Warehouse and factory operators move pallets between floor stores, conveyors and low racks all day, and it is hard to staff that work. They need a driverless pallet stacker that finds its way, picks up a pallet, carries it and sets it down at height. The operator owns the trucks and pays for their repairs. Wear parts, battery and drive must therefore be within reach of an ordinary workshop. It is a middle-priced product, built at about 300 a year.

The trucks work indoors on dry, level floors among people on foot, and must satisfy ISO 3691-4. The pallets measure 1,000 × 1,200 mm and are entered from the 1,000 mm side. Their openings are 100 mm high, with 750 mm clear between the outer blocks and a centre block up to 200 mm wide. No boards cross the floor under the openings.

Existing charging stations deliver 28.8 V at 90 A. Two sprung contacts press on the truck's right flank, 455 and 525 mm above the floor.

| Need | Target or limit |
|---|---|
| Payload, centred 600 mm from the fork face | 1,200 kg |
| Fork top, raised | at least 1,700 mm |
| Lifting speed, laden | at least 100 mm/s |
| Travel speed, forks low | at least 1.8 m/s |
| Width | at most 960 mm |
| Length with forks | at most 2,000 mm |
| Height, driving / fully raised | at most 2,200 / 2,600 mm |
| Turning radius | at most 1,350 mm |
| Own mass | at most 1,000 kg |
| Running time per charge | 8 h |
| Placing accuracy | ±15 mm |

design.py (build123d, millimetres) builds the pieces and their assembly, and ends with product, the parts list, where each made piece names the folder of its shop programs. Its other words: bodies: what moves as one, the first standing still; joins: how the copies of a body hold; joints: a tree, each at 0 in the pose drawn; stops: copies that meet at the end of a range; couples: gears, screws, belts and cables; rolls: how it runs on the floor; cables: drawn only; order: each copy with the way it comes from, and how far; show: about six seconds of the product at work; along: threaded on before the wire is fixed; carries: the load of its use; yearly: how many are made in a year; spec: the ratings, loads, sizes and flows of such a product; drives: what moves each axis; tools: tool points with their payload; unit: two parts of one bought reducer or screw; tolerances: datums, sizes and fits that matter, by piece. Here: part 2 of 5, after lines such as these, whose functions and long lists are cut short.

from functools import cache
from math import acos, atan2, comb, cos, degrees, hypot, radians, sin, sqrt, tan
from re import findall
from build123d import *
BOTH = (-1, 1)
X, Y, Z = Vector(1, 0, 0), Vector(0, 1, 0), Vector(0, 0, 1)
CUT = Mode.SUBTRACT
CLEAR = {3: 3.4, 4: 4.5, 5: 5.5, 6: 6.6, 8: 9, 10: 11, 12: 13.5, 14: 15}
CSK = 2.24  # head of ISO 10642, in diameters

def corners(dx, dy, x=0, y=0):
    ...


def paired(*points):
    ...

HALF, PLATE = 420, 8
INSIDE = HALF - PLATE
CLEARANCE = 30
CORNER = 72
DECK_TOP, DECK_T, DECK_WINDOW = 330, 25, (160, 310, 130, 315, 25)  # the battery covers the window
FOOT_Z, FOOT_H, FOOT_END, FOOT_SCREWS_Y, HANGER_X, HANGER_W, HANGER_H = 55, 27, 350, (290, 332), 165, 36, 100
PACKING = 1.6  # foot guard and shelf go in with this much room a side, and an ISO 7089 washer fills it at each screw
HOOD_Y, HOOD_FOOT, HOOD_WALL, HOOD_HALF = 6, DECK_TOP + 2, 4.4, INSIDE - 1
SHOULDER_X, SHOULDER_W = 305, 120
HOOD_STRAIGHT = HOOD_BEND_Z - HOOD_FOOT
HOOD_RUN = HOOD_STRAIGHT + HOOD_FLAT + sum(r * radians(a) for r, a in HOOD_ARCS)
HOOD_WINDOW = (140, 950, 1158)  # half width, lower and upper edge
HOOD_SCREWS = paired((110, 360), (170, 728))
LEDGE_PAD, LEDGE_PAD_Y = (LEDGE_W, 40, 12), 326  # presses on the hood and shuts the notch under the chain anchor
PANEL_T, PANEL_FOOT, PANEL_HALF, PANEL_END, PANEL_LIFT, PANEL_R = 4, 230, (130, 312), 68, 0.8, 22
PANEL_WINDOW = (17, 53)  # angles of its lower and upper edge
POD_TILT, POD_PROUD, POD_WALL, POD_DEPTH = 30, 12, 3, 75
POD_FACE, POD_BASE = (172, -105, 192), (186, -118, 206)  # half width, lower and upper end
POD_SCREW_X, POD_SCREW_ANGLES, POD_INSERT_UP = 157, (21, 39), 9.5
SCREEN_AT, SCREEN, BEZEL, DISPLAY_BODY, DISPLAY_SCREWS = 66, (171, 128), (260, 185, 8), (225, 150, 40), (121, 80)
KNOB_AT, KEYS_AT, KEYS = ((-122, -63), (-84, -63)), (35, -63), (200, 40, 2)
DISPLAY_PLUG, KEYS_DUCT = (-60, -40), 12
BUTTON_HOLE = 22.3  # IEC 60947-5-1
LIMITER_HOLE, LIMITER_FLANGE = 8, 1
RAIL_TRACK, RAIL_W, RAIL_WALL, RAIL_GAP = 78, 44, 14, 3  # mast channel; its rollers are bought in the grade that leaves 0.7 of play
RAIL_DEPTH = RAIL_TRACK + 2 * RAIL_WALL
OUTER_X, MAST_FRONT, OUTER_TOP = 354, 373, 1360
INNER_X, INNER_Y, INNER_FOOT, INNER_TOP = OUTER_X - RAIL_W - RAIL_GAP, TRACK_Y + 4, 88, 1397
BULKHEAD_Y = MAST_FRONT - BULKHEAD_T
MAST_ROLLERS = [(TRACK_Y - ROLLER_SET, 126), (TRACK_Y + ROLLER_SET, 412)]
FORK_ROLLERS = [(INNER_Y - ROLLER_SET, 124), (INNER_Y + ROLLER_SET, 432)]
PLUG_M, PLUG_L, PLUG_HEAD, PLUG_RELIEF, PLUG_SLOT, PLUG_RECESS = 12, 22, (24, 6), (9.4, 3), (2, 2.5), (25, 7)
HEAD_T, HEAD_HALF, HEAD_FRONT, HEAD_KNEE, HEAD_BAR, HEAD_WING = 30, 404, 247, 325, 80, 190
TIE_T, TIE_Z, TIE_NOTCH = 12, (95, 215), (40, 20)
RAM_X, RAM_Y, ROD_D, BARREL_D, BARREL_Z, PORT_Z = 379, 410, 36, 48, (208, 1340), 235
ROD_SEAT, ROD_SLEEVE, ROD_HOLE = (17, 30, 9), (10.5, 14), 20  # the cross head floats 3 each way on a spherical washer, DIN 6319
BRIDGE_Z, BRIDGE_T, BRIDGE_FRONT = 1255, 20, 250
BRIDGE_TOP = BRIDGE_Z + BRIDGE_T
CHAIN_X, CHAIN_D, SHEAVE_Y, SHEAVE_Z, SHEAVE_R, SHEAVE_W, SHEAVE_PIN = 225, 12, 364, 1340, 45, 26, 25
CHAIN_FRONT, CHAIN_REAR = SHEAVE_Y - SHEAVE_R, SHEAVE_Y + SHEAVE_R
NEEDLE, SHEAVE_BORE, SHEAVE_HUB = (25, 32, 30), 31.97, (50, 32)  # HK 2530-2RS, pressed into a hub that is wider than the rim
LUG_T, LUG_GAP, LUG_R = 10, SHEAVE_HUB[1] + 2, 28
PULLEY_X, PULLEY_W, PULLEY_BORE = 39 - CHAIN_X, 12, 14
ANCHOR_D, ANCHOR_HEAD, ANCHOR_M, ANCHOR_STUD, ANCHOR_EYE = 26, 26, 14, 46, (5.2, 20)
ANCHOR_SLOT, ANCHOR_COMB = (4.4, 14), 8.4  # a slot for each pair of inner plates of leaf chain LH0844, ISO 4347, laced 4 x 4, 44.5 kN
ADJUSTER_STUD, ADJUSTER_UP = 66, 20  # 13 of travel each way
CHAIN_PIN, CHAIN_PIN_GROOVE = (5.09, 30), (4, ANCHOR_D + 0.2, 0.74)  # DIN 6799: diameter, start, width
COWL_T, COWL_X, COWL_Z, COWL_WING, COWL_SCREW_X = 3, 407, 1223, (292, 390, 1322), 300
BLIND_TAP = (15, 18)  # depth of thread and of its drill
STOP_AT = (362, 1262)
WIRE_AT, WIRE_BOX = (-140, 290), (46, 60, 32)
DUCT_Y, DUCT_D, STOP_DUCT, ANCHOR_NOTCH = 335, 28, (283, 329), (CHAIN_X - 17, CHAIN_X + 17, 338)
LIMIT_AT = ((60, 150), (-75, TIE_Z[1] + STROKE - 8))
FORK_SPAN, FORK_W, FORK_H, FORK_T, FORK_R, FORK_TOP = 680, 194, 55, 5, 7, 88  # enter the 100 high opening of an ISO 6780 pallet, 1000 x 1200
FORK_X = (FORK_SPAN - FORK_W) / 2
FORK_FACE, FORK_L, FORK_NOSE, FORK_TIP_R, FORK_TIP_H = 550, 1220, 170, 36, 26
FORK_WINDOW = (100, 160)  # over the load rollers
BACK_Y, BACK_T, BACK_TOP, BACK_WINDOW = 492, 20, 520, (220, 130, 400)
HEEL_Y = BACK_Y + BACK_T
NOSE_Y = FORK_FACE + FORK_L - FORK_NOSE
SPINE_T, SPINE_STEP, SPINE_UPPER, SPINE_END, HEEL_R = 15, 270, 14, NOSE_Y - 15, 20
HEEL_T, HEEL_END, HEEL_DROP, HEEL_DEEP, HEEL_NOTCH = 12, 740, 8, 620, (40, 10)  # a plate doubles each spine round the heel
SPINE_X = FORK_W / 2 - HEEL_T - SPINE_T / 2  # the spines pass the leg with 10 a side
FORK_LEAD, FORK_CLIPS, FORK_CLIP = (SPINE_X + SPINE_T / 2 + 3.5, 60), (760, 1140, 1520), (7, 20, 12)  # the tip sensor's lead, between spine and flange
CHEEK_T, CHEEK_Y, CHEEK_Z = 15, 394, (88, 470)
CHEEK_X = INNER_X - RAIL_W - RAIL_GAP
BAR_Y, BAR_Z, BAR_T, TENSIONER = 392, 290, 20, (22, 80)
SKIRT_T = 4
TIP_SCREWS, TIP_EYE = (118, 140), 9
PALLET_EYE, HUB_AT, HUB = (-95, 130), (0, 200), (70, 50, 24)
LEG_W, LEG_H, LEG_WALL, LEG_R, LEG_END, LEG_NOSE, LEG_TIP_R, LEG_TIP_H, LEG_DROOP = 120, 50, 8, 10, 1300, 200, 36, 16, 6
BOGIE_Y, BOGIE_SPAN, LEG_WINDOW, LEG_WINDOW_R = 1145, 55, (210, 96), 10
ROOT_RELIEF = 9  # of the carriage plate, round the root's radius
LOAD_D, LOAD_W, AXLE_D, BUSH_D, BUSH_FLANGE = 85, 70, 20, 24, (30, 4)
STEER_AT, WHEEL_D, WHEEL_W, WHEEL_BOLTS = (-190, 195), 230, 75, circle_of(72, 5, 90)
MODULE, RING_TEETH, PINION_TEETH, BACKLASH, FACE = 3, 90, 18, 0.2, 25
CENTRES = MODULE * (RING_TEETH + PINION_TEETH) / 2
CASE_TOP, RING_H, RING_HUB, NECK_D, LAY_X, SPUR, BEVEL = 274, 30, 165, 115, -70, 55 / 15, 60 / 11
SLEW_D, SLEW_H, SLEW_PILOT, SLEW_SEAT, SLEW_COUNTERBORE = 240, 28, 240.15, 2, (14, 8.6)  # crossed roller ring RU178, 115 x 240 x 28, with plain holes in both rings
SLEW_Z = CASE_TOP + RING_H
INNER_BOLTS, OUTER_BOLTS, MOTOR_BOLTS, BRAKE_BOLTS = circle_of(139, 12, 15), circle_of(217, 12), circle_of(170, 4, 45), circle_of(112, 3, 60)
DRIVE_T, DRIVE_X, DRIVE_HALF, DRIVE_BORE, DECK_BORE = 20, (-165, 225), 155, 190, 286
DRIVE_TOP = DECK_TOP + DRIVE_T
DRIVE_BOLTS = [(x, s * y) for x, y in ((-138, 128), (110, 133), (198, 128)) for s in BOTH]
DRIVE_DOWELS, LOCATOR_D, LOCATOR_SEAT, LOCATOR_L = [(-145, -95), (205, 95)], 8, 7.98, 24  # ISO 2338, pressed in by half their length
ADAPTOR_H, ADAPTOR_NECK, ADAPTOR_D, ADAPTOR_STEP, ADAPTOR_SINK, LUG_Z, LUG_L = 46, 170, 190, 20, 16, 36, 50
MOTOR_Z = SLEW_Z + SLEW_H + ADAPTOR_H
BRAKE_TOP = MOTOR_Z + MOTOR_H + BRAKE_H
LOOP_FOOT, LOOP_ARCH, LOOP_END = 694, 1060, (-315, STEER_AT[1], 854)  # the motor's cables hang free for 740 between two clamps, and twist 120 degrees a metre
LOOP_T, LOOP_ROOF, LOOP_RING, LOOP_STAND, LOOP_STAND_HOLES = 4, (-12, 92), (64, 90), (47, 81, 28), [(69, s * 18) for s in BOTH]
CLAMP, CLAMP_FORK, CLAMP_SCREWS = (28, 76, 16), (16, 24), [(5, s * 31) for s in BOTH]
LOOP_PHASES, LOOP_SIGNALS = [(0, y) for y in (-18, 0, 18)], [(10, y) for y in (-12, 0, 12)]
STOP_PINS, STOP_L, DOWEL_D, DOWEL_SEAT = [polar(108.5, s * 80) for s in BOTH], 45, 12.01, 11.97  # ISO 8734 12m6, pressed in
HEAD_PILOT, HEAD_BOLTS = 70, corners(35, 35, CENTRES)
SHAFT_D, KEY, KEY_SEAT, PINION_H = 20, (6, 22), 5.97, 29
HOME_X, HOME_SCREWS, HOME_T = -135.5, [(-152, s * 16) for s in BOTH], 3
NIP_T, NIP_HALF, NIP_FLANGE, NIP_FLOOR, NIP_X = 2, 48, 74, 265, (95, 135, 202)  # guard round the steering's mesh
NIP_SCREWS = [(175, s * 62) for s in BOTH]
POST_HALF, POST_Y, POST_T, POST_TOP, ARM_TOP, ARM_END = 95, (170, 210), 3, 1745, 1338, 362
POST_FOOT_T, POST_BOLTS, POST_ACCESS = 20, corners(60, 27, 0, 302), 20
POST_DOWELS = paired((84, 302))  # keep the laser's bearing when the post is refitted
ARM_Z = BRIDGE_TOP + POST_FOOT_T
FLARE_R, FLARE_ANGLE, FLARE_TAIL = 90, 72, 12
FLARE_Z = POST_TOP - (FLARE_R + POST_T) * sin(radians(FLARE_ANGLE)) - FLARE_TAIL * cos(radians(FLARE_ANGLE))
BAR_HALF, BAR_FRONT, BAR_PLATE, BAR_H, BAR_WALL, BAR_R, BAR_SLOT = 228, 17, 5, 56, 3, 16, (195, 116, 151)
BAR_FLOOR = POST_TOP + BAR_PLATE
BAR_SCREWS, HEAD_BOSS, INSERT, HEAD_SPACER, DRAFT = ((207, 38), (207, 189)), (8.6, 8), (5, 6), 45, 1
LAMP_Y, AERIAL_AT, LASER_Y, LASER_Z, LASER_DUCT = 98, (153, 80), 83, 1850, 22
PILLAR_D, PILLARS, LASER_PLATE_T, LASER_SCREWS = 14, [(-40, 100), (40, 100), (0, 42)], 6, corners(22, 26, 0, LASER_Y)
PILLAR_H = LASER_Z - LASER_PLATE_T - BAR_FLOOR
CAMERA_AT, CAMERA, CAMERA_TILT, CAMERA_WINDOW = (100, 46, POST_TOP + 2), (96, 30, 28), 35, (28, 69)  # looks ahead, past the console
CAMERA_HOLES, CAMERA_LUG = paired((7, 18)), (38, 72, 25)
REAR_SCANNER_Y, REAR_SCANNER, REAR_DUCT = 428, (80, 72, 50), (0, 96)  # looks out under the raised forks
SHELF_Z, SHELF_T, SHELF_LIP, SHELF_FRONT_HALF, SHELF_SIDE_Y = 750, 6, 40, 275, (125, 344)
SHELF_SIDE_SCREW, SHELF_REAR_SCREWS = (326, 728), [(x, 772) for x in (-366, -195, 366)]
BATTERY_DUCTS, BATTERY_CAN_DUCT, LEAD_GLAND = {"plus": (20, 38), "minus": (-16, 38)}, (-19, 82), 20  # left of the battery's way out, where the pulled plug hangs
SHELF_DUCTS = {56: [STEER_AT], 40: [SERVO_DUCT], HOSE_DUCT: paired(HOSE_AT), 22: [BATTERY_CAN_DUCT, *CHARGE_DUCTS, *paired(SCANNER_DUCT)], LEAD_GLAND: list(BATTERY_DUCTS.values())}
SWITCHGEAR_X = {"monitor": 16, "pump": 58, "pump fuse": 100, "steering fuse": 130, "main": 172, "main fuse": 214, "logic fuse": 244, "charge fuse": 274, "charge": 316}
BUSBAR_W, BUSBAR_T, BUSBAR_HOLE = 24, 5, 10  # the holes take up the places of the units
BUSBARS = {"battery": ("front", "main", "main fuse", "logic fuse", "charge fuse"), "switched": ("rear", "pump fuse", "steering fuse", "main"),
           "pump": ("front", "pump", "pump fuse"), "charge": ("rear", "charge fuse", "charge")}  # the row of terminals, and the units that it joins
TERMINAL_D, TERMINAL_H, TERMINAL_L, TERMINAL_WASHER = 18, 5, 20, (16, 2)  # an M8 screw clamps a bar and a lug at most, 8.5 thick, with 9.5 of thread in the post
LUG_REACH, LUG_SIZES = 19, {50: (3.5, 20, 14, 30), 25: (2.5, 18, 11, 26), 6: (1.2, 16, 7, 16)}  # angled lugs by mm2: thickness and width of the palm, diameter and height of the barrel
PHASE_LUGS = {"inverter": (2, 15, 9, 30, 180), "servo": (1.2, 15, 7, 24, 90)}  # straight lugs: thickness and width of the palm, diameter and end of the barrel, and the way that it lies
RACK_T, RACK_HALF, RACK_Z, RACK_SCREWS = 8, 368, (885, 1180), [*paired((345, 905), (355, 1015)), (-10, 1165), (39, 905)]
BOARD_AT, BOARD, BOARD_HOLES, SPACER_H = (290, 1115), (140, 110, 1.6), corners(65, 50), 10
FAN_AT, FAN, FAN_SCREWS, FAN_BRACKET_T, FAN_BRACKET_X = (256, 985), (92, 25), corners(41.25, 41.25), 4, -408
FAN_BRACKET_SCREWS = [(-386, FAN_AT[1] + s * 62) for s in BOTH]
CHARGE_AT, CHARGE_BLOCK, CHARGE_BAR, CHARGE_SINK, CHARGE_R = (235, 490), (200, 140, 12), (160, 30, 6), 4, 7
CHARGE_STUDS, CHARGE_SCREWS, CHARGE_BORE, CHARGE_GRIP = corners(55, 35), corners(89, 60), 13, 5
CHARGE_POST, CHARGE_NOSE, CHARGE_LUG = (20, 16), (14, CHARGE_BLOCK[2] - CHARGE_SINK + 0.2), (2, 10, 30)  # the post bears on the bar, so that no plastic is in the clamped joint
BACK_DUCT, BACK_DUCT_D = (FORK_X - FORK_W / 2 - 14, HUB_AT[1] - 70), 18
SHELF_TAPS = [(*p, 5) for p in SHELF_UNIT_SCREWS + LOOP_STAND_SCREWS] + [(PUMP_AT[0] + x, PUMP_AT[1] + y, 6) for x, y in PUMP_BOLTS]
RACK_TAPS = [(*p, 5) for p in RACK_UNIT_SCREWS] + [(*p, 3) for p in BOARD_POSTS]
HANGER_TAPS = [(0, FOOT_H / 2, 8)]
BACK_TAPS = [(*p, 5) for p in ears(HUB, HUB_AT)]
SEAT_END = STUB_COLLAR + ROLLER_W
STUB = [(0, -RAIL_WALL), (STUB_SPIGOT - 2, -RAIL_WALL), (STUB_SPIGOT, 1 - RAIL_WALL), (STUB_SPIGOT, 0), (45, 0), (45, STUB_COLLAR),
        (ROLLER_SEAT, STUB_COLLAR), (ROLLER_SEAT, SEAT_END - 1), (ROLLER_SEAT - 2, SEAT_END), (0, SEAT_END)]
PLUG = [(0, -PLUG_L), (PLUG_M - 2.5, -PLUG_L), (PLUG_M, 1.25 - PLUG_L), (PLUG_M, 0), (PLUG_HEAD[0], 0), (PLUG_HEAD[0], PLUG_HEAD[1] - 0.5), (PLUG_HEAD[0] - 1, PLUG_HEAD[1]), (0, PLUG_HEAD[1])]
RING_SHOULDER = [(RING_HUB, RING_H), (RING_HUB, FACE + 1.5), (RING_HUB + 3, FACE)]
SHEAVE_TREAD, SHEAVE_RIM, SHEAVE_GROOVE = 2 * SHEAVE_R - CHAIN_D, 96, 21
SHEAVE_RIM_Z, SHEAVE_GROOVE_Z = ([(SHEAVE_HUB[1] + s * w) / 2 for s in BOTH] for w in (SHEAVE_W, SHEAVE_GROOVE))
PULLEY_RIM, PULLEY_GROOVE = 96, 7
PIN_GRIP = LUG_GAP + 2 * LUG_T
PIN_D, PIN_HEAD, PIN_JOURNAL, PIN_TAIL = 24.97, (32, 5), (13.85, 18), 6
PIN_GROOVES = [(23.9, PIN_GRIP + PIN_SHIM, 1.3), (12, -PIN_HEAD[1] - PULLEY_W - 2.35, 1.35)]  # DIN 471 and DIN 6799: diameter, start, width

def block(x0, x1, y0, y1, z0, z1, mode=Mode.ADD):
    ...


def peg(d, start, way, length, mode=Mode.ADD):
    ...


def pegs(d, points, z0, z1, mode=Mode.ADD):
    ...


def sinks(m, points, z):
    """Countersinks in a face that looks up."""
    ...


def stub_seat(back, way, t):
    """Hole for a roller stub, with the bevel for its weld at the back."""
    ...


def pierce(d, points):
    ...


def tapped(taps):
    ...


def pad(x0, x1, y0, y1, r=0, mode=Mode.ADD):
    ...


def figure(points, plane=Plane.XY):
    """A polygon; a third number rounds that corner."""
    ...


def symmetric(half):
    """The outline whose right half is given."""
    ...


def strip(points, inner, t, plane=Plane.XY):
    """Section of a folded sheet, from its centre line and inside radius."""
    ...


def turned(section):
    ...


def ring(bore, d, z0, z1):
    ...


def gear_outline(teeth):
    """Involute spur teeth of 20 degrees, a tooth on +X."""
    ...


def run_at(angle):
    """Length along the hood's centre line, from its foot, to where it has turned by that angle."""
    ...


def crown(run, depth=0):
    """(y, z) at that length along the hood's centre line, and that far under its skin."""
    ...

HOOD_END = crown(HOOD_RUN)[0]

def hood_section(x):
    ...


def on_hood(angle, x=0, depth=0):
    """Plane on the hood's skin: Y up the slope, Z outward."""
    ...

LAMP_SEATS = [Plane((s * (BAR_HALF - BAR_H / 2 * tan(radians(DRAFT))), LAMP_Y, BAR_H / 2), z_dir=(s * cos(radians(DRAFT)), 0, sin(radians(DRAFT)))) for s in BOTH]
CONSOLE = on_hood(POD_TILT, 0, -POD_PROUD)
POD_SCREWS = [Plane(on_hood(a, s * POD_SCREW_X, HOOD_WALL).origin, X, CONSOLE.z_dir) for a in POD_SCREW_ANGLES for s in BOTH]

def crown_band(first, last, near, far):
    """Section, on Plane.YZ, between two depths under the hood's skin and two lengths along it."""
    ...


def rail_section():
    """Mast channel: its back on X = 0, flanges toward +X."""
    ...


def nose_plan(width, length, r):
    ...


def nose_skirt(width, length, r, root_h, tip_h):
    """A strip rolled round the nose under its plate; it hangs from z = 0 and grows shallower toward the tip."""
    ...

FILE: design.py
def make_foot_guard():
    side = INSIDE - PACKING
    mid = side - PLATE / 2
    with BuildPart() as part:
        extrude(strip([(-mid, FOOT_END), (-mid, PLATE / 2), (mid, PLATE / 2), (mid, FOOT_END)], CORNER - PLATE, PLATE), FOOT_H, dir=Z)
        for s in BOTH:
            peg(CLEAR[8], (s * HANGER_X, 0, FOOT_H / 2), Y, PLATE, CUT)
            for y in FOOT_SCREWS_Y:
                peg(8, (s * side, y, FOOT_H / 2), -s * X, PLATE, CUT)
    return part.part


def make_guard_hanger():
    with BuildPart() as part:
        with BuildSketch():
            pad(-HANGER_W / 2, HANGER_W / 2, 0, HANGER_H, 5)
            tapped(HANGER_TAPS)
        extrude(amount=PLATE)
    return part.part


# Drive and steering
def make_drive_plate():
    with BuildPart() as part:
        with BuildSketch():
            pad(*DRIVE_X, -DRIVE_HALF, DRIVE_HALF, 25)
            pierce(DRIVE_BORE, [(0, 0)])
            pierce(HEAD_PILOT, [(CENTRES, 0)])
            pierce(CLEAR[12], DRIVE_BOLTS)
            pierce(8, OUTER_BOLTS)
            pierce(LOCATOR_D, DRIVE_DOWELS)
            pierce(6, HEAD_BOLTS + HOME_SCREWS)
            pierce(DOWEL_SEAT, STOP_PINS)
        extrude(amount=DRIVE_T)
        pegs(SLEW_PILOT, [(0, 0)], 0, SLEW_SEAT, CUT)
    return part.part


def make_ring_gear():
    with BuildPart() as part:
        extrude(gear_outline(RING_TEETH), FACE, dir=Z)
        revolve(turned([(0, FACE), *RING_SHOULDER[::-1], (0, RING_H)]), Axis.Z)
        revolve(turned([(0, 0), (NECK_D + 2, 0), (NECK_D, 1), (NECK_D, RING_H), (0, RING_H)]), Axis.Z, mode=CUT)
        pegs(CLEAR[8], INNER_BOLTS, 0, RING_H, CUT)
    return part.part


KEYWAY = SHAFT_D / 2 + 2.8  # DIN 6885, 6 x 6


def make_pinion():
    with BuildPart() as part:
        with BuildSketch():
            add(gear_outline(PINION_TEETH))
            Circle(SHAFT_D / 2, mode=CUT)
            pad(0, KEYWAY, -KEY[0] / 2, KEY[0] / 2, mode=CUT)
        extrude(amount=PINION_H, dir=Z)
        revolve(turned([(0, PINION_H), (SHAFT_D + 1, PINION_H), (SHAFT_D - 1, PINION_H - 1), (0, PINION_H - 1)]), Axis.Z, mode=CUT)
    return part.part


LUG_DEPTH, ADAPTOR_TAP, MOTOR_PILOT = 17, (17, 20), 154


def make_motor_adaptor():
    with BuildPart() as part:
        revolve(turned([(NECK_D + 2, 0), (ADAPTOR_NECK, 0), (ADAPTOR_NECK, ADAPTOR_STEP), (ADAPTOR_D, ADAPTOR_STEP), (ADAPTOR_D, ADAPTOR_H),
                        (MOTOR_PILOT + 1, ADAPTOR_H), (MOTOR_PILOT, ADAPTOR_H - 0.5), (MOTOR_PILOT, ADAPTOR_H - ADAPTOR_SINK), (NECK_D + 2, ADAPTOR_H - ADAPTOR_SINK),
                        (NECK_D, ADAPTOR_H - ADAPTOR_SINK - 1), (NECK_D, 1)]), Axis.Z)
        pegs(CLEAR[8], INNER_BOLTS, 0, ADAPTOR_H, CUT)
        pegs(8, MOTOR_BOLTS, ADAPTOR_H - ADAPTOR_TAP[0], ADAPTOR_H, CUT)
        pegs(6.8, MOTOR_BOLTS, ADAPTOR_H - ADAPTOR_TAP[1], ADAPTOR_H, CUT)
        peg(DOWEL_SEAT, (-ADAPTOR_D / 2, 0, LUG_Z), X, (ADAPTOR_D - MOTOR_PILOT) / 2 + 1, CUT)
    return part.part


HOME_Z = MOTOR_Z - ADAPTOR_H + LUG_Z - DRIVE_TOP


def make_home_bracket():
    """Holds the steering's home switch in front of the stop pin's tip."""
    upright = HOME_X - HOME_T / 2
    with BuildPart() as part:
        extrude(strip([(DRIVE_X[0] + 2, HOME_T / 2), (upright, HOME_T / 2), (upright, HOME_Z + 22)], HOME_T, HOME_T, Plane.XZ), 26, both=True)
        pegs(CLEAR[6], HOME_SCREWS, 0, HOME_T, CUT)
        peg(12.5, (HOME_X, 0, HOME_Z + 3), -X, HOME_T, CUT)
    return part.part


def make_motor_cable_bracket():
    """A ring under the brake's screws; its forked roof holds the cables on the steering axis."""
    t, (tip, back), (half, bore) = LOOP_T, LOOP_ROOF, LOOP_RING
    roof, wide = LOOP_FOOT - BRAKE_TOP, CLAMP[1] / 2
    with BuildPart() as part:
        extrude(strip([(half, t / 2), (back - t / 2, t / 2), (back - t / 2, roof - t / 2), (tip, roof - t / 2)], t, t, Plane.XZ), wide, both=True)
        with BuildSketch():
            Circle(half)
            add(figure([(0, -half), (half / 2, -half), (half + 4, -wide), (half + 4, wide), (half / 2, half), (0, half)]))
            Circle(bore / 2, mode=CUT)
            pierce(CLEAR[6], BRAKE_BOLTS)
        extrude(amount=t)
        clamp_seat(roof, tip)
    return part.part


def clamp_seat(z, tip):
    """Fork and threads for a cable clamp, in a roof whose top lies at z."""
    with BuildSketch(Plane.XY.offset(z)) as seat_plan:
        pad(tip - 10, CLAMP_FORK[0], -CLAMP_FORK[1], CLAMP_FORK[1], 4)
    extrude(seat_plan.sketch, -LOOP_T, mode=CUT)
    pegs(5, CLAMP_SCREWS, z - LOOP_T, z, CUT)


def make_shelf_cable_bracket():
    """Holds the fixed end of the motor's cable loop over the inverter."""
    t, tip, (wall, toe, half) = LOOP_T, LOOP_ROOF[0], LOOP_STAND
    roof = LOOP_END[2] - SHELF_Z
    with BuildPart() as part:
        extrude(strip([(toe, t / 2), (wall + t / 2, t / 2), (wall + t / 2, roof - t / 2), (tip, roof - t / 2)], t, t, Plane.XZ), CLAMP[1] / 2, both=True)
        for s in BOTH:
            extrude(figure([(s * half, -1), (s * half, roof - 40), (s * (half + 20), roof - 20), (s * (half + 20), -1)], Plane.YZ), toe, dir=X, mode=CUT)
        pegs(CLEAR[5], LOOP_STAND_HOLES, 0, t, CUT)
        clamp_seat(roof, tip)
    return part.part


def make_gear_guard():
    """A tray under the pinion; its floor runs on under the ring gear."""
    (tip, front, rear), t = NIP_X, NIP_T
    wall, floor, top, tab = NIP_HALF - t / 2, NIP_FLOOR + t / 2, DECK_TOP - DECK_T - t / 2, NIP_HALF - 2 * t - 2
    with BuildPart() as part:
        hat = [(-NIP_FLANGE, top), (-wall, top), (-wall, floor), (wall, floor), (wall, top), (NIP_FLANGE, top)]
        extrude(strip(hat, t, t, Plane.YZ.offset(front)), rear - front - 2 * t - 2, dir=X)
        extrude(strip([(tip, floor), (rear - t / 2, floor), (rear - t / 2, top - t)], t, t, Plane.XZ), tab, both=True)
        pegs(20, [(CENTRES, 0)], NIP_FLOOR, NIP_FLOOR + t, CUT)
        pegs(CLEAR[6], NIP_SCREWS, top - t, top + t, CUT)
    return part.part


# Inner mast
def make_left_inner_rail():
    with BuildPart() as part:
        extrude(rail_section(), INNER_TOP - INNER_FOOT)
        for y, z in MAST_ROLLERS:
            stub_seat((RAIL_WALL, y - INNER_Y, z - INNER_FOOT), -X, RAIL_WALL)
    return part.part


def make_right_inner_rail():
    with BuildPart() as part:
        add(make_left_inner_rail())
        mirror(about=Plane.XZ, mode=Mode.REPLACE)
    return part.part


def make_cross_head():
    rear, bar = INNER_Y + RAIL_DEPTH / 2, HEAD_FRONT + HEAD_BAR
    half = [(OUTER_X - 20, HEAD_FRONT, 60), (HEAD_HALF, HEAD_KNEE, 60), (HEAD_HALF, RAM_Y + 28, 25), (OUTER_X - 20, rear), (HEAD_WING, rear, 10), (HEAD_WING - 20, bar + 30, 20), (HEAD_WING - 50, bar, 30)]
    with BuildPart() as part:
        extrude(figure(symmetric(half)), HEAD_T)
        pegs(ROD_HOLE, paired((RAM_X, RAM_Y)), 0, HEAD_T, CUT)
        pegs(6, [WIRE_AT], 0, BLIND_TAP[0], CUT)
        pegs(5, [WIRE_AT], 0, BLIND_TAP[1], CUT)
    return part.part


def make_mast_tie():
    with BuildPart() as part:
        with BuildSketch():
            pad(RAIL_W - INNER_X, INNER_X - RAIL_W, *TIE_Z)
            with Locations((REAR_DUCT[0], TIE_Z[0])):
                RectangleRounded(TIE_NOTCH[0], 2 * TIE_NOTCH[1], 10, mode=CUT)
        extrude(amount=TIE_T)
    return part.part


def make_sheave_lug():
    rise = INNER_TOP - SHEAVE_Z
    with BuildPart() as part:
        with BuildSketch():
            Circle(LUG_R)
            pad(-LUG_R, LUG_R, 0, rise)
            Circle(SHEAVE_PIN / 2, mode=CUT)
        extrude(amount=LUG_T)
    return part.part


def make_roller_stub():
    with BuildPart() as part:
        revolve(turned(STUB), Axis.Z)
        pegs(PLUG_M, [(0, 0)], -RAIL_WALL, SEAT_END, CUT)
        pegs(PLUG_RECESS[0], [(0, 0)], SEAT_END - PLUG_RECESS[1], SEAT_END, CUT)
    return part.part


def make_thrust_plug():
    """A bronze screw; its head runs on the rail's web, and a driver turns it through the stub."""
    (neck, neck_l), (slot, deep) = PLUG_RELIEF, PLUG_SLOT
    with BuildPart() as part:
        revolve(turned(PLUG), Axis.Z)
        revolve(ring(neck, PLUG_M, -neck_l, 0), Axis.Z, mode=CUT)
        block(-slot / 2, slot / 2, -PLUG_M, PLUG_M, -PLUG_L, deep - PLUG_L, CUT)
    return part.part


def make_sheave():
    bore, (hub, length) = SHEAVE_BORE, SHEAVE_HUB
    with BuildPart() as part:
        revolve(turned([(bore, 0), (hub, 0), (hub, length), (bore + 1, length), (bore, length - 0.5)]), Axis.Z)
        revolve(ring(hub, SHEAVE_RIM, *SHEAVE_RIM_Z), Axis.Z)
        revolve(ring(SHEAVE_TREAD, SHEAVE_RIM, *SHEAVE_GROOVE_Z), Axis.Z, mode=CUT)
    return part.part


def make_cable_pulley():
    with BuildPart() as part:
        revolve(ring(PULLEY_BORE, PULLEY_RIM, 0, PULLEY_W), Axis.Z)
        revolve(ring(2 * SHEAVE_R - 6, PULLEY_RIM, (PULLEY_W - PULLEY_GROOVE) / 2, (PULLEY_W + PULLEY_GROOVE) / 2), Axis.Z, mode=CUT)
    return part.part


def make_sheave_pin():
    (head, head_h), (journal, journal_l), end = PIN_HEAD, PIN_JOURNAL, PIN_GRIP + PIN_TAIL
    tip = -head_h - journal_l
    with BuildPart() as part:
        revolve(turned([(0, tip), (journal - 1, tip), (journal, tip + 0.5), (journal, -head_h), (head, -head_h), (head, 0), (PIN_D, 0), (PIN_D, end - 1), (PIN_D - 2, end), (0, end)]), Axis.Z)
        for d, z, w in PIN_GROOVES:
            revolve(ring(d, head, z, z + w), Axis.Z, mode=CUT)
    return part.part


ANCHOR_RELIEF = (11, 4)


def anchor_shape(stud):
    (slot, deep), (eye, eye_z), (neck, neck_l) = ANCHOR_SLOT, ANCHOR_EYE, ANCHOR_RELIEF
    with BuildPart() as part:
        revolve(turned([(0, -stud), (ANCHOR_M - 3, -stud), (ANCHOR_M, 1.5 - stud), (ANCHOR_M, -neck_l), (neck, -neck_l), (neck, 0), (ANCHOR_D, 0),
                        (ANCHOR_D, ANCHOR_HEAD), (0, ANCHOR_HEAD)]), Axis.Z)
        for x in (s * ANCHOR_COMB / 2 for s in BOTH):
            block(x - slot / 2, x + slot / 2, -ANCHOR_D, ANCHOR_D, ANCHOR_HEAD - deep, ANCHOR_HEAD, CUT)
        peg(eye, (-ANCHOR_D, 0, eye_z), X, 2 * ANCHOR_D, CUT)
    return part.part


def make_chain_anchor():
    return anchor_shape(ANCHOR_STUD)


def make_chain_adjuster():
    return anchor_shape(ADJUSTER_STUD)


def make_cowl():
    mid, (wing_y, end, wing_top) = COWL_X - COWL_T / 2, COWL_WING
    front = BRIDGE_FRONT - COWL_T / 2
    with BuildPart() as part:
        extrude(strip([(-mid, end), (-mid, front), (mid, front), (mid, end)], COWL_T, COWL_T, Plane.XY.offset(COWL_Z)), wing_top - COWL_Z, dir=Z)
        extrude(figure([(0, BRIDGE_TOP), (wing_y - 15, BRIDGE_TOP), (wing_y, wing_top), (0, wing_top)], Plane.YZ), HALF, both=True, mode=CUT)
        peg(BUTTON_HOLE, (-HALF, *STOP_AT), X, 2 * HALF, CUT)
        for s in BOTH:
            peg(CLEAR[6], (s * COWL_SCREW_X, BRIDGE_FRONT, BRIDGE_Z + BRIDGE_T / 2), -Y, COWL_T, CUT)
    return part.part


# Carriage
def make_carriage_plate():
    """It reaches down on both sides of each leg, behind the heels of the spines."""
    (w, h, z), half, notch, roof = BACK_WINDOW, FORK_X + FORK_W / 2, SPINE_X - SPINE_T / 2, FORK_TOP - FORK_T
    outer = FORK_X + notch + ROOT_RELIEF
    with BuildPart() as part:
        with BuildSketch():
            add(figure(symmetric([(FORK_X - notch, CLEARANCE), (FORK_X - notch, roof, 3), (outer, roof, 3), (outer, CLEARANCE), (half, CLEARANCE), (half, BACK_TOP, 15)])))
            pad(-w / 2, w / 2, z - h / 2, z + h / 2, 20, CUT)
            pierce(BACK_DUCT_D, paired(BACK_DUCT))
            pierce(12, [PALLET_EYE])
            tapped(BACK_TAPS)
        extrude(amount=BACK_T)
    return part.part


def make_left_cheek():
    with BuildPart() as part:
        extrude(figure([(CHEEK_Y, CHEEK_Z[0], 20), (BACK_Y, CHEEK_Z[0]), (BACK_Y, CHEEK_Z[1]), (CHEEK_Y, CHEEK_Z[1], 20)]), CHEEK_T)
        for y, z in FORK_ROLLERS:
            stub_seat((y, z, CHEEK_T), -Z, CHEEK_T)
    return part.part


def make_right_cheek():
    with BuildPart() as part:
        add(make_left_cheek())
        mirror(about=Plane.XY.offset(CHEEK_T / 2), mode=Mode.REPLACE)
    return part.part


def make_anchor_bar():
    with BuildPart() as part:
        with BuildSketch():
            pad(CHEEK_T - CHEEK_X, CHEEK_X - CHEEK_T, BAR_Y, BACK_Y)
            pierce(CLEAR[ANCHOR_M], paired((CHAIN_X, CHAIN_REAR)))
            pierce(12, [(PULLEY_X, CHAIN_REAR)])
        extrude(amount=BAR_T)
    return part.part


def make_fork():
    mid = (FORK_W - FORK_T) / 2
    with BuildPart() as part:
        section = strip([(-mid, -FORK_H), (-mid, -FORK_T / 2), (mid, -FORK_T / 2), (mid, -FORK_H)], FORK_R, FORK_T, Plane.XZ.offset(-HEEL_Y))
        extrude(section, NOSE_Y - HEEL_Y, dir=Y)
        with BuildSketch():
            with Locations((0, BOGIE_Y)):
                RectangleRounded(*FORK_WINDOW, 10)
        extrude(amount=-FORK_T, mode=CUT)
        for s in BOTH:  # spines and heels rise through the skin
            block(s * (SPINE_X - SPINE_T / 2), s * FORK_W, HEEL_Y, HEEL_END, -FORK_H, 0, CUT)
    return part.part


FORK_FOOT = FORK_TOP - FORK_H
HEEL_UNDERSIDE = [(HEEL_Y, FORK_FOOT - HEEL_DROP, 10), (HEEL_DEEP, FORK_FOOT - HEEL_DROP), (HEEL_END, FORK_FOOT)]
HEEL_FACE = [(HEEL_END, FORK_TOP), (FORK_FACE, FORK_TOP, HEEL_R), (FORK_FACE, SPINE_STEP), (HEEL_Y + SPINE_UPPER, SPINE_STEP + 40)]


def make_fork_spine():
    under_skin, top = FORK_TOP - FORK_T, BACK_TOP - 10
    with BuildPart() as part:
        extrude(figure([*HEEL_UNDERSIDE, (SPINE_END, FORK_FOOT), (SPINE_END, under_skin), (HEEL_END, under_skin), *HEEL_FACE, (HEEL_Y + SPINE_UPPER, top), (HEEL_Y, top)]), SPINE_T)
    return part.part


def make_fork_heel():
    with BuildPart() as part:
        with BuildSketch():
            add(figure([*HEEL_UNDERSIDE, *HEEL_FACE, (HEEL_Y, HEEL_FACE[-1][1])]))
            with Locations((HEEL_END, FORK_LEAD[1])):
                SlotOverall(2 * HEEL_NOTCH[0], HEEL_NOTCH[1], mode=CUT)  # lets the tip sensor's lead out
        extrude(amount=HEEL_T)
    return part.part


def make_fork_nose():
    screws = [(0, y) for y in TIP_SCREWS]
    with BuildPart() as part:
        extrude(nose_plan(FORK_W, FORK_NOSE, FORK_TIP_R), FORK_T, dir=Z)
        pegs(CLEAR[4], screws, 0, FORK_T, CUT)
        sinks(4, screws, FORK_T)
    return part.part


def make_fork_skirt():
    with BuildPart() as part:
        add(nose_skirt(FORK_W, FORK_NOSE, FORK_TIP_R, FORK_H - FORK_T, FORK_TIP_H))
        peg(TIP_EYE, (0, FORK_NOSE, -FORK_TIP_H / 2), -Y, 2 * SKIRT_T, CUT)
    return part.part


# Post and head
def flare(r):
    """Points of the post's flare at that radius: start, middle, end of the arc, end of the tail."""
    arc = [(POST_HALF + FLARE_R - r * cos(radians(a)), FLARE_Z + r * sin(radians(a))) for a in (0, FLARE_ANGLE / 2, FLARE_ANGLE)]
    return arc + [(arc[2][0] + FLARE_TAIL * sin(radians(FLARE_ANGLE)), arc[2][1] + FLARE_TAIL * cos(radians(FLARE_ANGLE)))]


def post_elevation():
    start, middle, end, tail = flare(FLARE_R)
    with BuildSketch(Plane.XZ) as sketch:
        with BuildLine():
            Polyline((0, BRIDGE_TOP), (POST_HALF, BRIDGE_TOP), start)
            ThreePointArc(start, middle, end)
            Polyline(end, tail, (tail[0], POST_TOP), (0, POST_TOP))
            mirror(about=Plane.YZ)
        make_face()
    return sketch.sketch


def make_post_front():
    y, z = POST_Y[0] + POST_T / 2, ARM_Z + POST_T / 2
    with BuildPart() as part:
        extrude(strip([(y, POST_TOP), (y, z), (ARM_END - POST_T, z)], POST_T, POST_T, Plane.YZ), BAR_HALF, both=True)
        extrude(post_elevation(), ARM_END, dir=Y, mode=Mode.INTERSECT)
        pegs(CLEAR[10], POST_BOLTS, ARM_Z, ARM_Z + POST_T, CUT)
        pegs(DUCT_D, [(0, DUCT_Y)], ARM_Z, ARM_Z + POST_T, CUT)
    return part.part


def make_post_back():
    y, z, end = POST_Y[1] - POST_T / 2, ARM_TOP - POST_T / 2, ARM_END - POST_T / 2
    with BuildPart() as part:
        extrude(strip([(y, POST_TOP), (y, z), (end, z), (end, ARM_Z)], POST_T, POST_T, Plane.YZ), BAR_HALF, both=True)
        extrude(post_elevation(), ARM_END, dir=Y, mode=Mode.INTERSECT)
        pegs(POST_ACCESS, POST_BOLTS, ARM_TOP - POST_T, ARM_TOP, CUT)
    return part.part


def make_post_right():
    front, rear, end = POST_Y[0] + POST_T, POST_Y[1] - POST_T, ARM_END - POST_T
    floor, roof = ARM_Z + POST_T, ARM_TOP - POST_T
    start, middle, bend_end, tail = flare(FLARE_R + POST_T / 2)
    with BuildPart() as part:
        with BuildSketch(Plane.XZ.offset(-front)):
            with BuildLine():
                Line((start[0], floor), start)
                ThreePointArc(start, middle, bend_end)
                Line(bend_end, tail)
            trace(line_width=POST_T)
        extrude(amount=end - front, dir=Y)
        extrude(figure([(front, POST_TOP + 5), (front, floor, POST_T), (end, floor), (end, roof, POST_T), (rear, roof, 2 * POST_T), (rear, POST_TOP + 5)], Plane.YZ), BAR_HALF, dir=X, mode=Mode.INTERSECT)
    return part.part


def make_post_left():
    with BuildPart() as part:
        add(make_post_right())
        mirror(about=Plane.YZ, mode=Mode.REPLACE)
    return part.part


def make_post_foot():
    with BuildPart() as part:
        with BuildSketch():
            pad(-POST_HALF - 6, POST_HALF + 6, BRIDGE_FRONT, MAST_FRONT - 2, 5)
            pierce(CLEAR[10], POST_BOLTS)
            pierce(LOCATOR_D, POST_DOWELS)
            pierce(DUCT_D, [(0, DUCT_Y)])
        extrude(amount=POST_FOOT_T)
    return part.part


def bar_plan(inset=0):
    half, y0, y1 = BAR_SLOT
    with BuildSketch() as sketch:
        pad(inset - BAR_HALF, BAR_HALF - inset, BAR_FRONT + inset, POST_Y[1] - inset, BAR_R - inset)
        pad(-half - inset, half + inset, y0 - inset, y1 + inset, 12 + inset, CUT)
    return sketch.sketch

def make_head_plate():
    x, half = CAMERA_AT[0], CAMERA[0] / 2
    with BuildPart() as part:
        with BuildSketch():
            add(bar_plan())
            pad(-60, 60, POST_Y[0] + 8, POST_Y[1] - 8, 8, CUT)
            pad(x - half - 3, x + half + 1, *CAMERA_WINDOW, 2, CUT)
            pierce(5, paired(*BAR_SCREWS))
            pierce(CLEAR[6], PILLARS)
        extrude(amount=BAR_PLATE)
    return part.part


CAMERA_PLACE = Pos(CAMERA_AT) * Rot(-CAMERA_TILT, 0, 0)
CAMERA_SCREWS = [tuple((CAMERA_PLACE * Pos(0, y, z)).position)[1:] for y, z in CAMERA_HOLES]


def make_camera_lug():
    y0, y1, high = CAMERA_LUG
    with BuildPart() as part:
        with BuildSketch():
            add(figure([(y0, BAR_FLOOR), (y1, BAR_FLOOR), (y1, BAR_FLOOR + high, 5), (y0, BAR_FLOOR + high, 5)]))
            pierce(CLEAR[4], CAMERA_SCREWS)
        extrude(amount=BAR_PLATE)
    return part.part


def head_skin():
    with BuildPart() as part:
        extrude(bar_plan(), BAR_H, taper=DRAFT)
        fillet(part.faces().sort_by(Axis.Z)[-1].outer_wire().edges(), 5)
    return part.part


def make_head():
    roof, (boss, boss_h), (insert, insert_l) = BAR_H - BAR_WALL, HEAD_BOSS, INSERT
    with BuildPart() as part:
        add(head_skin())
        with BuildPart(mode=CUT) as hollow:
            extrude(bar_plan(BAR_WALL), roof, taper=DRAFT)
            fillet(hollow.faces().sort_by(Axis.Z)[-1].edges(), 2)
        with Locations(*[(x, y, roof - boss_h / 2) for x, y in paired(*BAR_SCREWS)]):
            Cone(boss / 2, boss / 2 + 0.2, boss_h)
            Cone(insert / 2, insert / 2 - 0.1, boss_h, mode=CUT)
        pegs(PILLAR_D + 1, PILLARS, roof, BAR_H, CUT)
        pegs(LASER_DUCT, [(0, LASER_Y)], roof, BAR_H, CUT)
        pegs(12.3, paired(AERIAL_AT), roof, BAR_H, CUT)
        for lamp in LAMP_SEATS:
            peg(BUTTON_HOLE, lamp.origin, -lamp.z_dir, BAR_WALL + 1, CUT)
    return part.part


PILLAR_TAP = (13, 17)  # depth of thread and of its drill


def make_laser_pillar():
    with BuildPart() as part:
        pegs(PILLAR_D, [(0, 0)], 0, PILLAR_H)
        chamfer(part.edges().filter_by(GeomType.CIRCLE), 0.5)
        for z, way in ((0, Z), (PILLAR_H, -Z)):
            peg(6, (0, 0, z), way, PILLAR_TAP[0], CUT)
            peg(5, (0, 0, z), way, PILLAR_TAP[1], CUT)
    return part.part


def make_laser_plate():
    with BuildPart() as part:
        with BuildSketch():
            pad(-52, 52, LASER_Y - 53, LASER_Y + 50, 12)
            pierce(CLEAR[6], PILLARS)
            pierce(CLEAR[5], LASER_SCREWS)
            pierce(22, [(0, LASER_Y)])
        extrude(amount=LASER_PLATE_T)
        sinks(6, PILLARS, LASER_PLATE_T)
    return part.part


# Covers
def shoulder_stations(count=9):
    last = degrees(acos(sqrt(1 - ((HOOD_HALF - SHOULDER_X) / SHOULDER_W) ** 2)))
    return [SHOULDER_X + SHOULDER_W * sin(radians(last * k / (count - 1))) for k in range(count)]


def make_hood():
    half, low, high = HOOD_WINDOW
    with BuildPart() as cutter:
        revolve(turned([(0, -2), (4 * CSK + 4, -2), (CLEAR[4], 2 * CSK - CLEAR[4] / 2), (CLEAR[4], HOOD_WALL + 3), (0, HOOD_WALL + 3)]), Axis.Z)
    with BuildPart() as part:
        loft([hood_section(x) for x in shoulder_stations()])
        mirror(about=Plane.YZ)
        extrude(hood_section(SHOULDER_X), 2 * SHOULDER_X, dir=-X)
        with BuildSketch(Plane.XZ):
            pad(-half, half, low, high, 12)
        extrude(amount=-HOOD_END, mode=CUT)
        for x, z in HOOD_SCREWS:
            peg(LIMITER_HOLE, (x, 0, z), Y, 20, CUT)
        with Locations(*POD_SCREWS):
            add(cutter.part, mode=CUT)
    return part.part


PANEL_RUN = (PANEL_FOOT - HOOD_FOOT, run_at(PANEL_END))


def panel_half(run):
    return PANEL_HALF[0] + (PANEL_HALF[1] - PANEL_HALF[0]) * (run - PANEL_RUN[0]) / (PANEL_RUN[1] - PANEL_RUN[0])


def make_front_panel():
    """The tapered black panel; it is drawn PANEL_LIFT lower than it sits, so that its arcs clear the hood's."""
    first, last = PANEL_RUN
    section = lambda s: Face(Wire.make_polygon([(k * panel_half(s), *crown(s, d)) for k, d in ((-1, 3), (1, 3), (1, -PANEL_T - 3), (-1, -PANEL_T - 3))]))
    with BuildPart() as part:
        extrude(crown_band(first, last, 0, -PANEL_T), HALF, both=True)
        with BuildPart(mode=Mode.INTERSECT):
            loft([section(first - 5 + (last - first + 10) * k / 24) for k in range(25)])
        for s in BOTH:
            tip = [(s * (panel_half(first + 40) + 0.01), PANEL_FOOT + 40), (s * PANEL_HALF[0], PANEL_FOOT, PANEL_R), (0, PANEL_FOOT), (0, PANEL_FOOT - 9), (s * HALF, PANEL_FOOT - 9), (s * HALF, PANEL_FOOT + 40)]
            extrude(figure(tip, Plane.XZ), 2 * HOOD_Y, dir=Y, mode=CUT)
        extrude(crown_band(*map(run_at, PANEL_WINDOW), 2, -PANEL_T - 2), HOOD_WINDOW[0], both=True, mode=CUT)
        for x, z in HOOD_SCREWS:
            peg(LIMITER_HOLE + 0.4, (x, 0, z - PANEL_LIFT), Y, 2 * HOOD_Y, CUT)
        for seat in (on_hood(a, s * POD_SCREW_X, 1) for a in POD_SCREW_ANGLES for s in BOTH):
            peg(9, seat.origin, seat.z_dir, PANEL_T + 2, CUT)
    return part.part


def pod_plan(size, z, inset):
    with BuildSketch(Plane.XY.offset(z)) as sketch:
        pad(inset - size[0], size[0] - inset, size[1] + inset, size[2] - inset, 22 - inset)
    return sketch.sketch


def pod_skin(inset=0):
    with BuildPart() as part:
        loft([pod_plan(POD_BASE, -POD_DEPTH, inset), pod_plan(POD_FACE, -inset, inset)])
        fillet(part.faces().sort_by(Axis.Z)[-1].edges(), 4.5 - inset)
    return part.part


def under_console():
    """The panel that the console stands on, seen from the console."""
    with BuildPart() as part:
        extrude(CONSOLE.location.inverse() * Pos(0, 0, PANEL_LIFT) * crown_band(HOOD_STRAIGHT, HOOD_RUN, 120, -PANEL_T - 0.05), HALF, both=True)
    return part.part


def make_console():
    """The face lies on z = 0 and looks up; the skirt ends on the panel."""
    w, h, _ = DISPLAY_BODY
    with BuildPart() as part:
        add(pod_skin())
        add(pod_skin(POD_WALL), mode=CUT)
        with Locations(*[(p.X, p.Y, -POD_WALL) for p in (CONSOLE.to_local_coords(seat.origin) for seat in POD_SCREWS)]):
            Cone(4.2, 4.5, 15, align=(Align.CENTER, Align.CENTER, Align.MAX))
            Cylinder(INSERT[0] / 2, 15, align=(Align.CENTER, Align.CENTER, Align.MAX), mode=CUT)
        add(under_console(), mode=CUT)
        block(-w / 2 - 0.5, w / 2 + 0.5, SCREEN_AT - h / 2 - 0.5, SCREEN_AT + h / 2 + 0.5, -POD_WALL, 0, CUT)
        pegs(CLEAR[4], corners(*DISPLAY_SCREWS, 0, SCREEN_AT), -POD_WALL, 0, CUT)
        pegs(BUTTON_HOLE, KNOB_AT, -POD_WALL, 0, CUT)
        pegs(KEYS_DUCT, [KEYS_AT], -POD_WALL, 0, CUT)
    return part.part


# Carriers of the electrics
def make_shelf():
    t, bend = SHELF_T, 2 * SHELF_T
    front, side, rear, mid = HOOD_Y + HOOD_WALL, INSIDE - PACKING, BULKHEAD_Y, -SHELF_T / 2
    y0, y1 = SHELF_SIDE_Y
    with BuildPart() as part:
        with BuildSketch(Plane.XY.offset(-t)):
            add(figure(symmetric([(SHELF_FRONT_HALF, front + bend), (SHELF_FRONT_HALF, front + bend + 8), (side - 60, 50), (side - bend - 8, y0), (side - bend, y0), (side - bend, y1),
                                  (side - bend - 22, y1), (side - bend - 22, rear - bend)])))
            for d, points in SHELF_DUCTS.items():
                pierce(d, points)
            tapped(SHELF_TAPS)
        extrude(amount=t)
        extrude(strip([(front + bend + 1, mid), (front + t / 2, mid), (front + t / 2, -SHELF_LIP)], t, t, Plane.YZ), SHELF_FRONT_HALF, both=True)
        extrude(strip([(rear - bend - 1, mid), (rear - t / 2, mid), (rear - t / 2, SHELF_LIP - t)], t, t, Plane.YZ), side - bend - 22, both=True)
        for s in BOTH:
            extrude(strip([(s * (side - bend - 1), mid), (s * (side - t / 2), mid), (s * (side - t / 2), -SHELF_LIP)], t, t, Plane.XZ.offset(-y0)), y1 - y0, dir=Y)
            peg(6, (s * side, SHELF_SIDE_SCREW[0], SHELF_SIDE_SCREW[1] - SHELF_Z), -s * X, t, CUT)
        for x, z in HOOD_SCREWS[2:]:
            peg(6, (x, front, z - SHELF_Z), Y, t, CUT)
        for x, z in SHELF_REAR_SCREWS:
            peg(CLEAR[6] + 0.4, (x, rear, z - SHELF_Z), -Y, t, CUT)
    return part.part


def make_rack_plate():
    with BuildPart() as part:
        with BuildSketch():
            pad(-RACK_HALF, RACK_HALF, *RACK_Z, 10)
            pierce(CLEAR[6], RACK_SCREWS)
            pierce(36, [LIMIT_AT[1]])
            tapped(RACK_TAPS)
        extrude(amount=RACK_T)
    return part.part


def make_fan_bracket():
    t, (y, z), size = FAN_BRACKET_T, FAN_AT, FAN[0]
    with BuildPart() as part:
        path = [(FAN_BRACKET_X + t / 2, y - size / 2 - 5), (FAN_BRACKET_X + t / 2, BULKHEAD_Y - t / 2), (-RACK_HALF - 4, BULKHEAD_Y - t / 2)]
        extrude(strip(path, t, t, Plane.XY.offset(z)), size / 2 + 26, both=True)
        peg(size - 6, (FAN_BRACKET_X, y, z), X, t, CUT)
        for u, v in FAN_SCREWS:
            peg(4, (FAN_BRACKET_X, y + u, z + v), X, t, CUT)
        for x, v in FAN_BRACKET_SCREWS:
            peg(CLEAR[6], (x, BULKHEAD_Y, v), -Y, t, CUT)
    return part.part


CHARGE_ROWS = sorted({v for _, v in CHARGE_STUDS})


def make_charge_block():
    w, h, t = CHARGE_BLOCK
    with BuildPart() as part:
        with BuildSketch():
            RectangleRounded(w, h, 10)
        extrude(amount=t)
        with BuildSketch(Plane.XY.offset(t)):
            with Locations(*[(0, v) for v in CHARGE_ROWS]):
                RectangleRounded(CHARGE_BAR[0] + 0.8, CHARGE_BAR[1] + 0.8, CHARGE_R)
        extrude(amount=-CHARGE_SINK, mode=CUT)
        pegs(CHARGE_NOSE[0] + 0.5, CHARGE_STUDS, 0, t, CUT)
        pegs(LIMITER_HOLE, CHARGE_SCREWS, 0, t, CUT)
        pegs(CHARGE_BORE, CHARGE_SCREWS, CHARGE_GRIP, t, CUT)
    return part.part


CHARGE_BAR_HOLES = [(u, 0) for u, _ in CHARGE_STUDS[::2]]


def make_charge_bar():
    w, h, t = CHARGE_BAR
    with BuildPart() as part:
        with BuildSketch():
            RectangleRounded(w, h, CHARGE_R)
            pierce(CLEAR[8], CHARGE_BAR_HOLES)
        extrude(amount=t)
        sinks(8, CHARGE_BAR_HOLES, t)
    return part.part


def make_charge_post():
    (d, length), (nose, nose_l) = CHARGE_POST, CHARGE_NOSE
    with BuildPart() as part:
        revolve(turned([(8, -length), (d, -length), (d, 0), (nose, 0), (nose, nose_l - 0.5), (nose - 1, nose_l), (8, nose_l)]), Axis.Z)
    return part.part


def busbar_holes(name):
    _, *units = BUSBARS[name]
    return [(SWITCHGEAR_X[u] - SWITCHGEAR_X[units[0]], 0) for u in units]


def busbar(name):
    holes = busbar_holes(name)
    with BuildPart() as part:
        with BuildSketch():
            pad(-BUSBAR_W / 2, holes[-1][0] + BUSBAR_W / 2, -BUSBAR_W / 2, BUSBAR_W / 2, 4)
            pierce(BUSBAR_HOLE, holes)
        extrude(amount=BUSBAR_T)
    return part.part


def make_battery_busbar():
    return busbar("battery")


def make_switched_busbar():
    return busbar("switched")


def make_busbar_link():
    return busbar("pump")


def make_io_board():
    with BuildPart() as part:
        with BuildSketch():
            RectangleRounded(*BOARD[:2], 3)
            pierce(3.2, BOARD_HOLES)
        extrude(amount=BOARD[2])
    return part.part


# Standard parts
CAP_HEADS = {3: (5.5, 2.5), 4: (7, 3), 5: (8.5, 4), 6: (10, 5), 8: (13, 6), 10: (16, 8), 12: (18, 10)}  # ISO 4762: head, key
BUTTON_HEADS = {6: (10.5, 3.3, 4), 8: (14, 4.4, 5), 10: (17.5, 5.5, 6)}  # ISO 7380: head, height, key
SPANNER = {3: 5.5, 4: 7, 8: 13, 10: 16, 12: 18, 14: 21}


def hexagon(flats, z):
    with BuildSketch(Plane.XY.offset(z)) as sketch:
        RegularPolygon(flats / 2, 6, major_radius=False)
    return sketch.sketch


def shank(d, length):
    return [(0, -length), (0.8 * d, -length), (d, 0.1 * d - length)]


@cache
def cap_screw(d, length):
    head, key = CAP_HEADS[d]
    with BuildPart() as part:
        revolve(turned([*shank(d, length), (d, 0), (head, 0), (head, 0.9 * d), (0.9 * head, d), (0, d)]), Axis.Z)
        extrude(hexagon(key, d), -0.55 * d, mode=CUT)
    return part.part


@cache
def button_screw(d, length):
    head, high, key = BUTTON_HEADS[d]
    with BuildPart() as part:
        revolve(turned([*shank(d, length), (d, 0), (head, 0), (head, 0.15 * high), (0.85 * head, 0.55 * high), (0.5 * head, high), (0, high)]), Axis.Z)
        extrude(hexagon(key, high), -0.65 * high, mode=CUT)
    return part.part


@cache
def sunk_screw(d, length):
    with BuildPart() as part:
        revolve(turned([*shank(d, length), (d, -d * (CSK - 1) / 2), (CSK * d, 0), (0, 0)]), Axis.Z)
        extrude(hexagon(0.6 * d, 0), -0.4 * d, mode=CUT)
    return part.part


@cache
def set_screw(d, length):
    with BuildPart() as part:
        revolve(turned([*shank(d, length), (d, 0), (0, 0)]), Axis.Z)
        extrude(hexagon(d / 2, 0), -0.4 * d, mode=CUT)
    return part.part


@cache
def hex_bolt(d, length):
    with BuildPart() as part:
        revolve(turned([*shank(d, length), (d, 0), (0, 0)]), Axis.Z)
        extrude(hexagon(SPANNER[d], 0), 0.625 * d)
    return part.part


@cache
def nut(d, high):
    with BuildPart() as part:
        extrude(hexagon(SPANNER[d], 0), high)
        pegs(d, [(0, 0)], 0, high, CUT)
    return part.part


@cache
def sleeve(bore, d, length):
    with BuildPart() as part:
        revolve(ring(bore, d, 0, length), Axis.Z)
    return part.part


@cache
def dowel(d, length):
    with BuildPart() as part:
        pegs(d, [(0, 0)], 0, length)
        chamfer(part.edges().filter_by(GeomType.CIRCLE), 0.1 * d)
    return part.part


@cache
def clip(groove, d, t, mouth):
    with BuildPart() as part:
        revolve(ring(groove, d, 0, t), Axis.Z)
        block(-mouth / 2, mouth / 2, 0, d, 0, t, CUT)
    return part.part


def make_bogie_bush():
    (flange, t), seat_d = BUSH_FLANGE, BUSH_D + 0.04
    with BuildPart() as part:
        revolve(turned([(AXLE_D, -t), (flange, -t), (flange, 0), (seat_d, 0), (seat_d, LEG_WALL - 0.6), (seat_d - 1.2, LEG_WALL), (AXLE_D + 1, LEG_WALL), (AXLE_D, LEG_WALL - 0.5)]), Axis.Z)
    return part.part


def make_chain_pin():
    (d, length), (groove, z, w) = CHAIN_PIN, CHAIN_PIN_GROOVE
    with BuildPart() as part:
        revolve(turned([(0, -2), (8, -2), (8, 0), (d, 0), (d, length - 0.5), (d - 1, length), (0, length)]), Axis.Z)
        revolve(ring(groove, 8, z, z + w), Axis.Z, mode=CUT)
    return part.part


def key_shape(width):
    with BuildPart() as part:
        with BuildSketch(Plane.YZ.offset(SHAFT_D / 2 - 3.5)):
            SlotOverall(KEY[1], width, rotation=90)
        extrude(amount=KEY[0])
    return part.part


def make_key():
    return key_shape(KEY[0])


@cache
def limiter(length):
    """Flanged steel sleeve that takes an M6 screw's preload past the plastic."""
    with BuildPart() as part:
        revolve(turned([(6.4, -length), (LIMITER_HOLE - 0.2, -length), (LIMITER_HOLE - 0.2, 0), (12, 0), (12, LIMITER_FLANGE), (6.4, LIMITER_FLANGE)]), Axis.Z)
    return part.part


@cache
def grommet(hole, t):
    """For a sheet whose top lies on z = 0."""
    bore, lip = hole - 4, hole + (3 if hole > 20 else 2)
    with BuildPart() as part:
        revolve(turned([(bore, -t - 2), (hole, -t - 2), (lip, -t), (hole, -t), (hole, 0), (lip, 0), (hole, 2), (bore, 2)]), Axis.Z)
    return part.part


def make_insert():
    with BuildPart() as part:
        revolve(ring(4, INSERT[0], -INSERT[1], 0), Axis.Z)
    return part.part


def make_lead_clip():
    with BuildPart() as part:
        Box(*FORK_CLIP)
        peg(4, (0, -FORK_CLIP[1], 0), Y, 2 * FORK_CLIP[1], CUT)
        block(-1, 1, -FORK_CLIP[1], FORK_CLIP[1], -FORK_CLIP[2], 0, CUT)
    return part.part


def make_panel_nut():
    with BuildPart() as part:
        extrude(hexagon(26, 0), 5)
        pegs(22, [(0, 0)], 0, 5, CUT)
    return part.part


def make_gland():
    with BuildPart() as part:
        revolve(turned([(0, -8), (12, -8), (12, 5.5), (16.8, 5.5), (16.8, 17), (13, 22), (0, 22)]), Axis.Z)
        extrude(hexagon(15, 0), 3.5)
        pegs(6.5, [(0, 0)], -8, 22, CUT)
    return part.part


def make_lead_gland():
    with BuildPart() as part:
        revolve(turned([(0, -SHELF_T), (LEAD_GLAND, -SHELF_T), (LEAD_GLAND, 7), (24, 7), (24, 20), (18, 26), (0, 26)]), Axis.Z)
        extrude(hexagon(24, 0), 4)
        pegs(12.2, [(0, 0)], -SHELF_T, 26, CUT)
    return part.part


@cache
def angled_lug(size):
    t, palm, barrel, high = LUG_SIZES[size]
    with BuildPart() as part:
        with BuildSketch():
            Circle(palm / 2)
            pad(0, LUG_REACH, 0.5 - barrel / 2, barrel / 2 - 0.5)
            Circle(4.2, mode=CUT)
        extrude(amount=t)
        pegs(barrel, [(LUG_REACH, 0)], 0, high)
    return part.part


def straight_lug(drive):
    t, palm, barrel, end, _ = PHASE_LUGS[drive]
    neck = TERMINAL_WASHER[0] / 2 + 3
    with BuildPart() as part:
        with BuildSketch():
            Circle(palm / 2)
            pad(0, neck + 2, 0.5 - barrel / 2, barrel / 2 - 0.5)
            Circle(4.2, mode=CUT)
        extrude(amount=t)
        peg(barrel, (neck, 0, barrel / 2 - 0.2), X, end - neck)
    return part.part


def make_terminal_screw():
    d, t = TERMINAL_WASHER
    with BuildPart() as part:
        pegs(d, [(0, 0)], 0, t)
        extrude(hexagon(SPANNER[8], t), 5.3)
        pegs(8, [(0, 0)], t - TERMINAL_L, 0)
    return part.part


def make_cable_tensioner():
    # Its spring draws the trailing cable down by a sliding clamp; both are drawn as one with the tube
    d, length = TENSIONER
    with BuildPart() as part:
        revolve(turned([(6.5, 10), (12, 10), (12, 0), (d - 4, 0), (d - 4, -6), (d, -6), (d, -length), (6.5, -length)]), Axis.Z)
        extrude(hexagon(d, 0), -6)
        pegs(6.5, [(0, 0)], -length, 10, CUT)
    return part.part


def make_cable_clamp():
    w, h, t = CLAMP
    with BuildPart() as part:
        with BuildSketch():
            with Locations((CLAMP_SCREWS[0][0], 0)):
                RectangleRounded(w, h, 3)
            pierce(8, LOOP_PHASES)
            pierce(5, LOOP_SIGNALS)
            pierce(CLEAR[5], CLAMP_SCREWS)
        extrude(amount=t)
    return part.part


def make_charge_lug():
    t, barrel, length = CHARGE_LUG
    with BuildPart() as part:
        with BuildSketch():
            Circle(8.5)
            pad(-barrel / 2, barrel / 2, 0, length / 2)
            Circle(4.2, mode=CUT)
        extrude(amount=t)
        peg(barrel, (0, length, barrel / 2 + 0.5), -Y, length - 13)
    return part.part


def make_ledge_pad():
    with BuildPart() as part:
        Box(*LEDGE_PAD, align=(Align.CENTER, Align.CENTER, Align.MIN))
    return part.part


@cache
def spacer(d, length):
    with BuildPart() as part:
        extrude(hexagon(SPANNER[d], 0), length)
        pegs(d, [(0, 0)], -6, 0)
        pegs(d, [(0, 0)], length - 7, length, CUT)
    return part.part


# Drive unit, about the steering axis
WHEEL_Z = WHEEL_D / 2
SPUR_Z, HUB_X, KEY_Z = (242, 256), (-42, -30), 358


def make_gear_case():
    with BuildPart() as part:
        peg(170, (-110, 0, WHEEL_Z), X, 65)
        chamfer(part.faces().sort_by(Axis.X)[0].edges(), 10)
        block(-100, -45, -42, 42, WHEEL_Z, SPUR_Z[0])
        pegs(170, [(0, 0)], SPUR_Z[0] - 8, CASE_TOP)
        pegs(128, [(LAY_X, 0)], SPUR_Z[0] - 8, CASE_TOP)
        pegs(NECK_D - 0.04, [(0, 0)], CASE_TOP, SLEW_Z + SLEW_H + 8)
        peg(146, (-98, 0, WHEEL_Z), X, 44, CUT)
        peg(36.1, (-105, 0, WHEEL_Z), X, 70, CUT)
        pegs(24.1, [(LAY_X, 0)], 190, SPUR_Z[0], CUT)
        pegs(32, [(LAY_X, 0)], 170, 193, CUT)
        pegs(114, [(LAY_X, 0)], SPUR_Z[0] - 0.2, SPUR_Z[1] + 0.2, CUT)
        pegs(40, [(0, 0)], SPUR_Z[0] - 0.2, SPUR_Z[1] + 0.2, CUT)
        pegs(28.1, [(0, 0)], SPUR_Z[1], MOTOR_Z, CUT)
        pegs(8, INNER_BOLTS, CASE_TOP - 15, CASE_TOP, CUT)
        peg(16, (-110, 0, WHEEL_Z - 55), -X, 4)  # drain plug
    return part.part


def make_input_pinion():
    with BuildPart() as part:
        revolve(turned([(0, SPUR_Z[0]), (30, SPUR_Z[0]), (30, SPUR_Z[1]), (28, SPUR_Z[1]), (28, KEY_Z - 17), (34, KEY_Z - 17), (34, KEY_Z + 14), (0, KEY_Z + 14)]), Axis.Z)
        pegs(SHAFT_D, [(0, 0)], KEY_Z - 15, MOTOR_Z, CUT)
        block(0, KEYWAY, -KEY[0] / 2, KEY[0] / 2, KEY_Z - 15, MOTOR_Z, CUT)
    return part.part
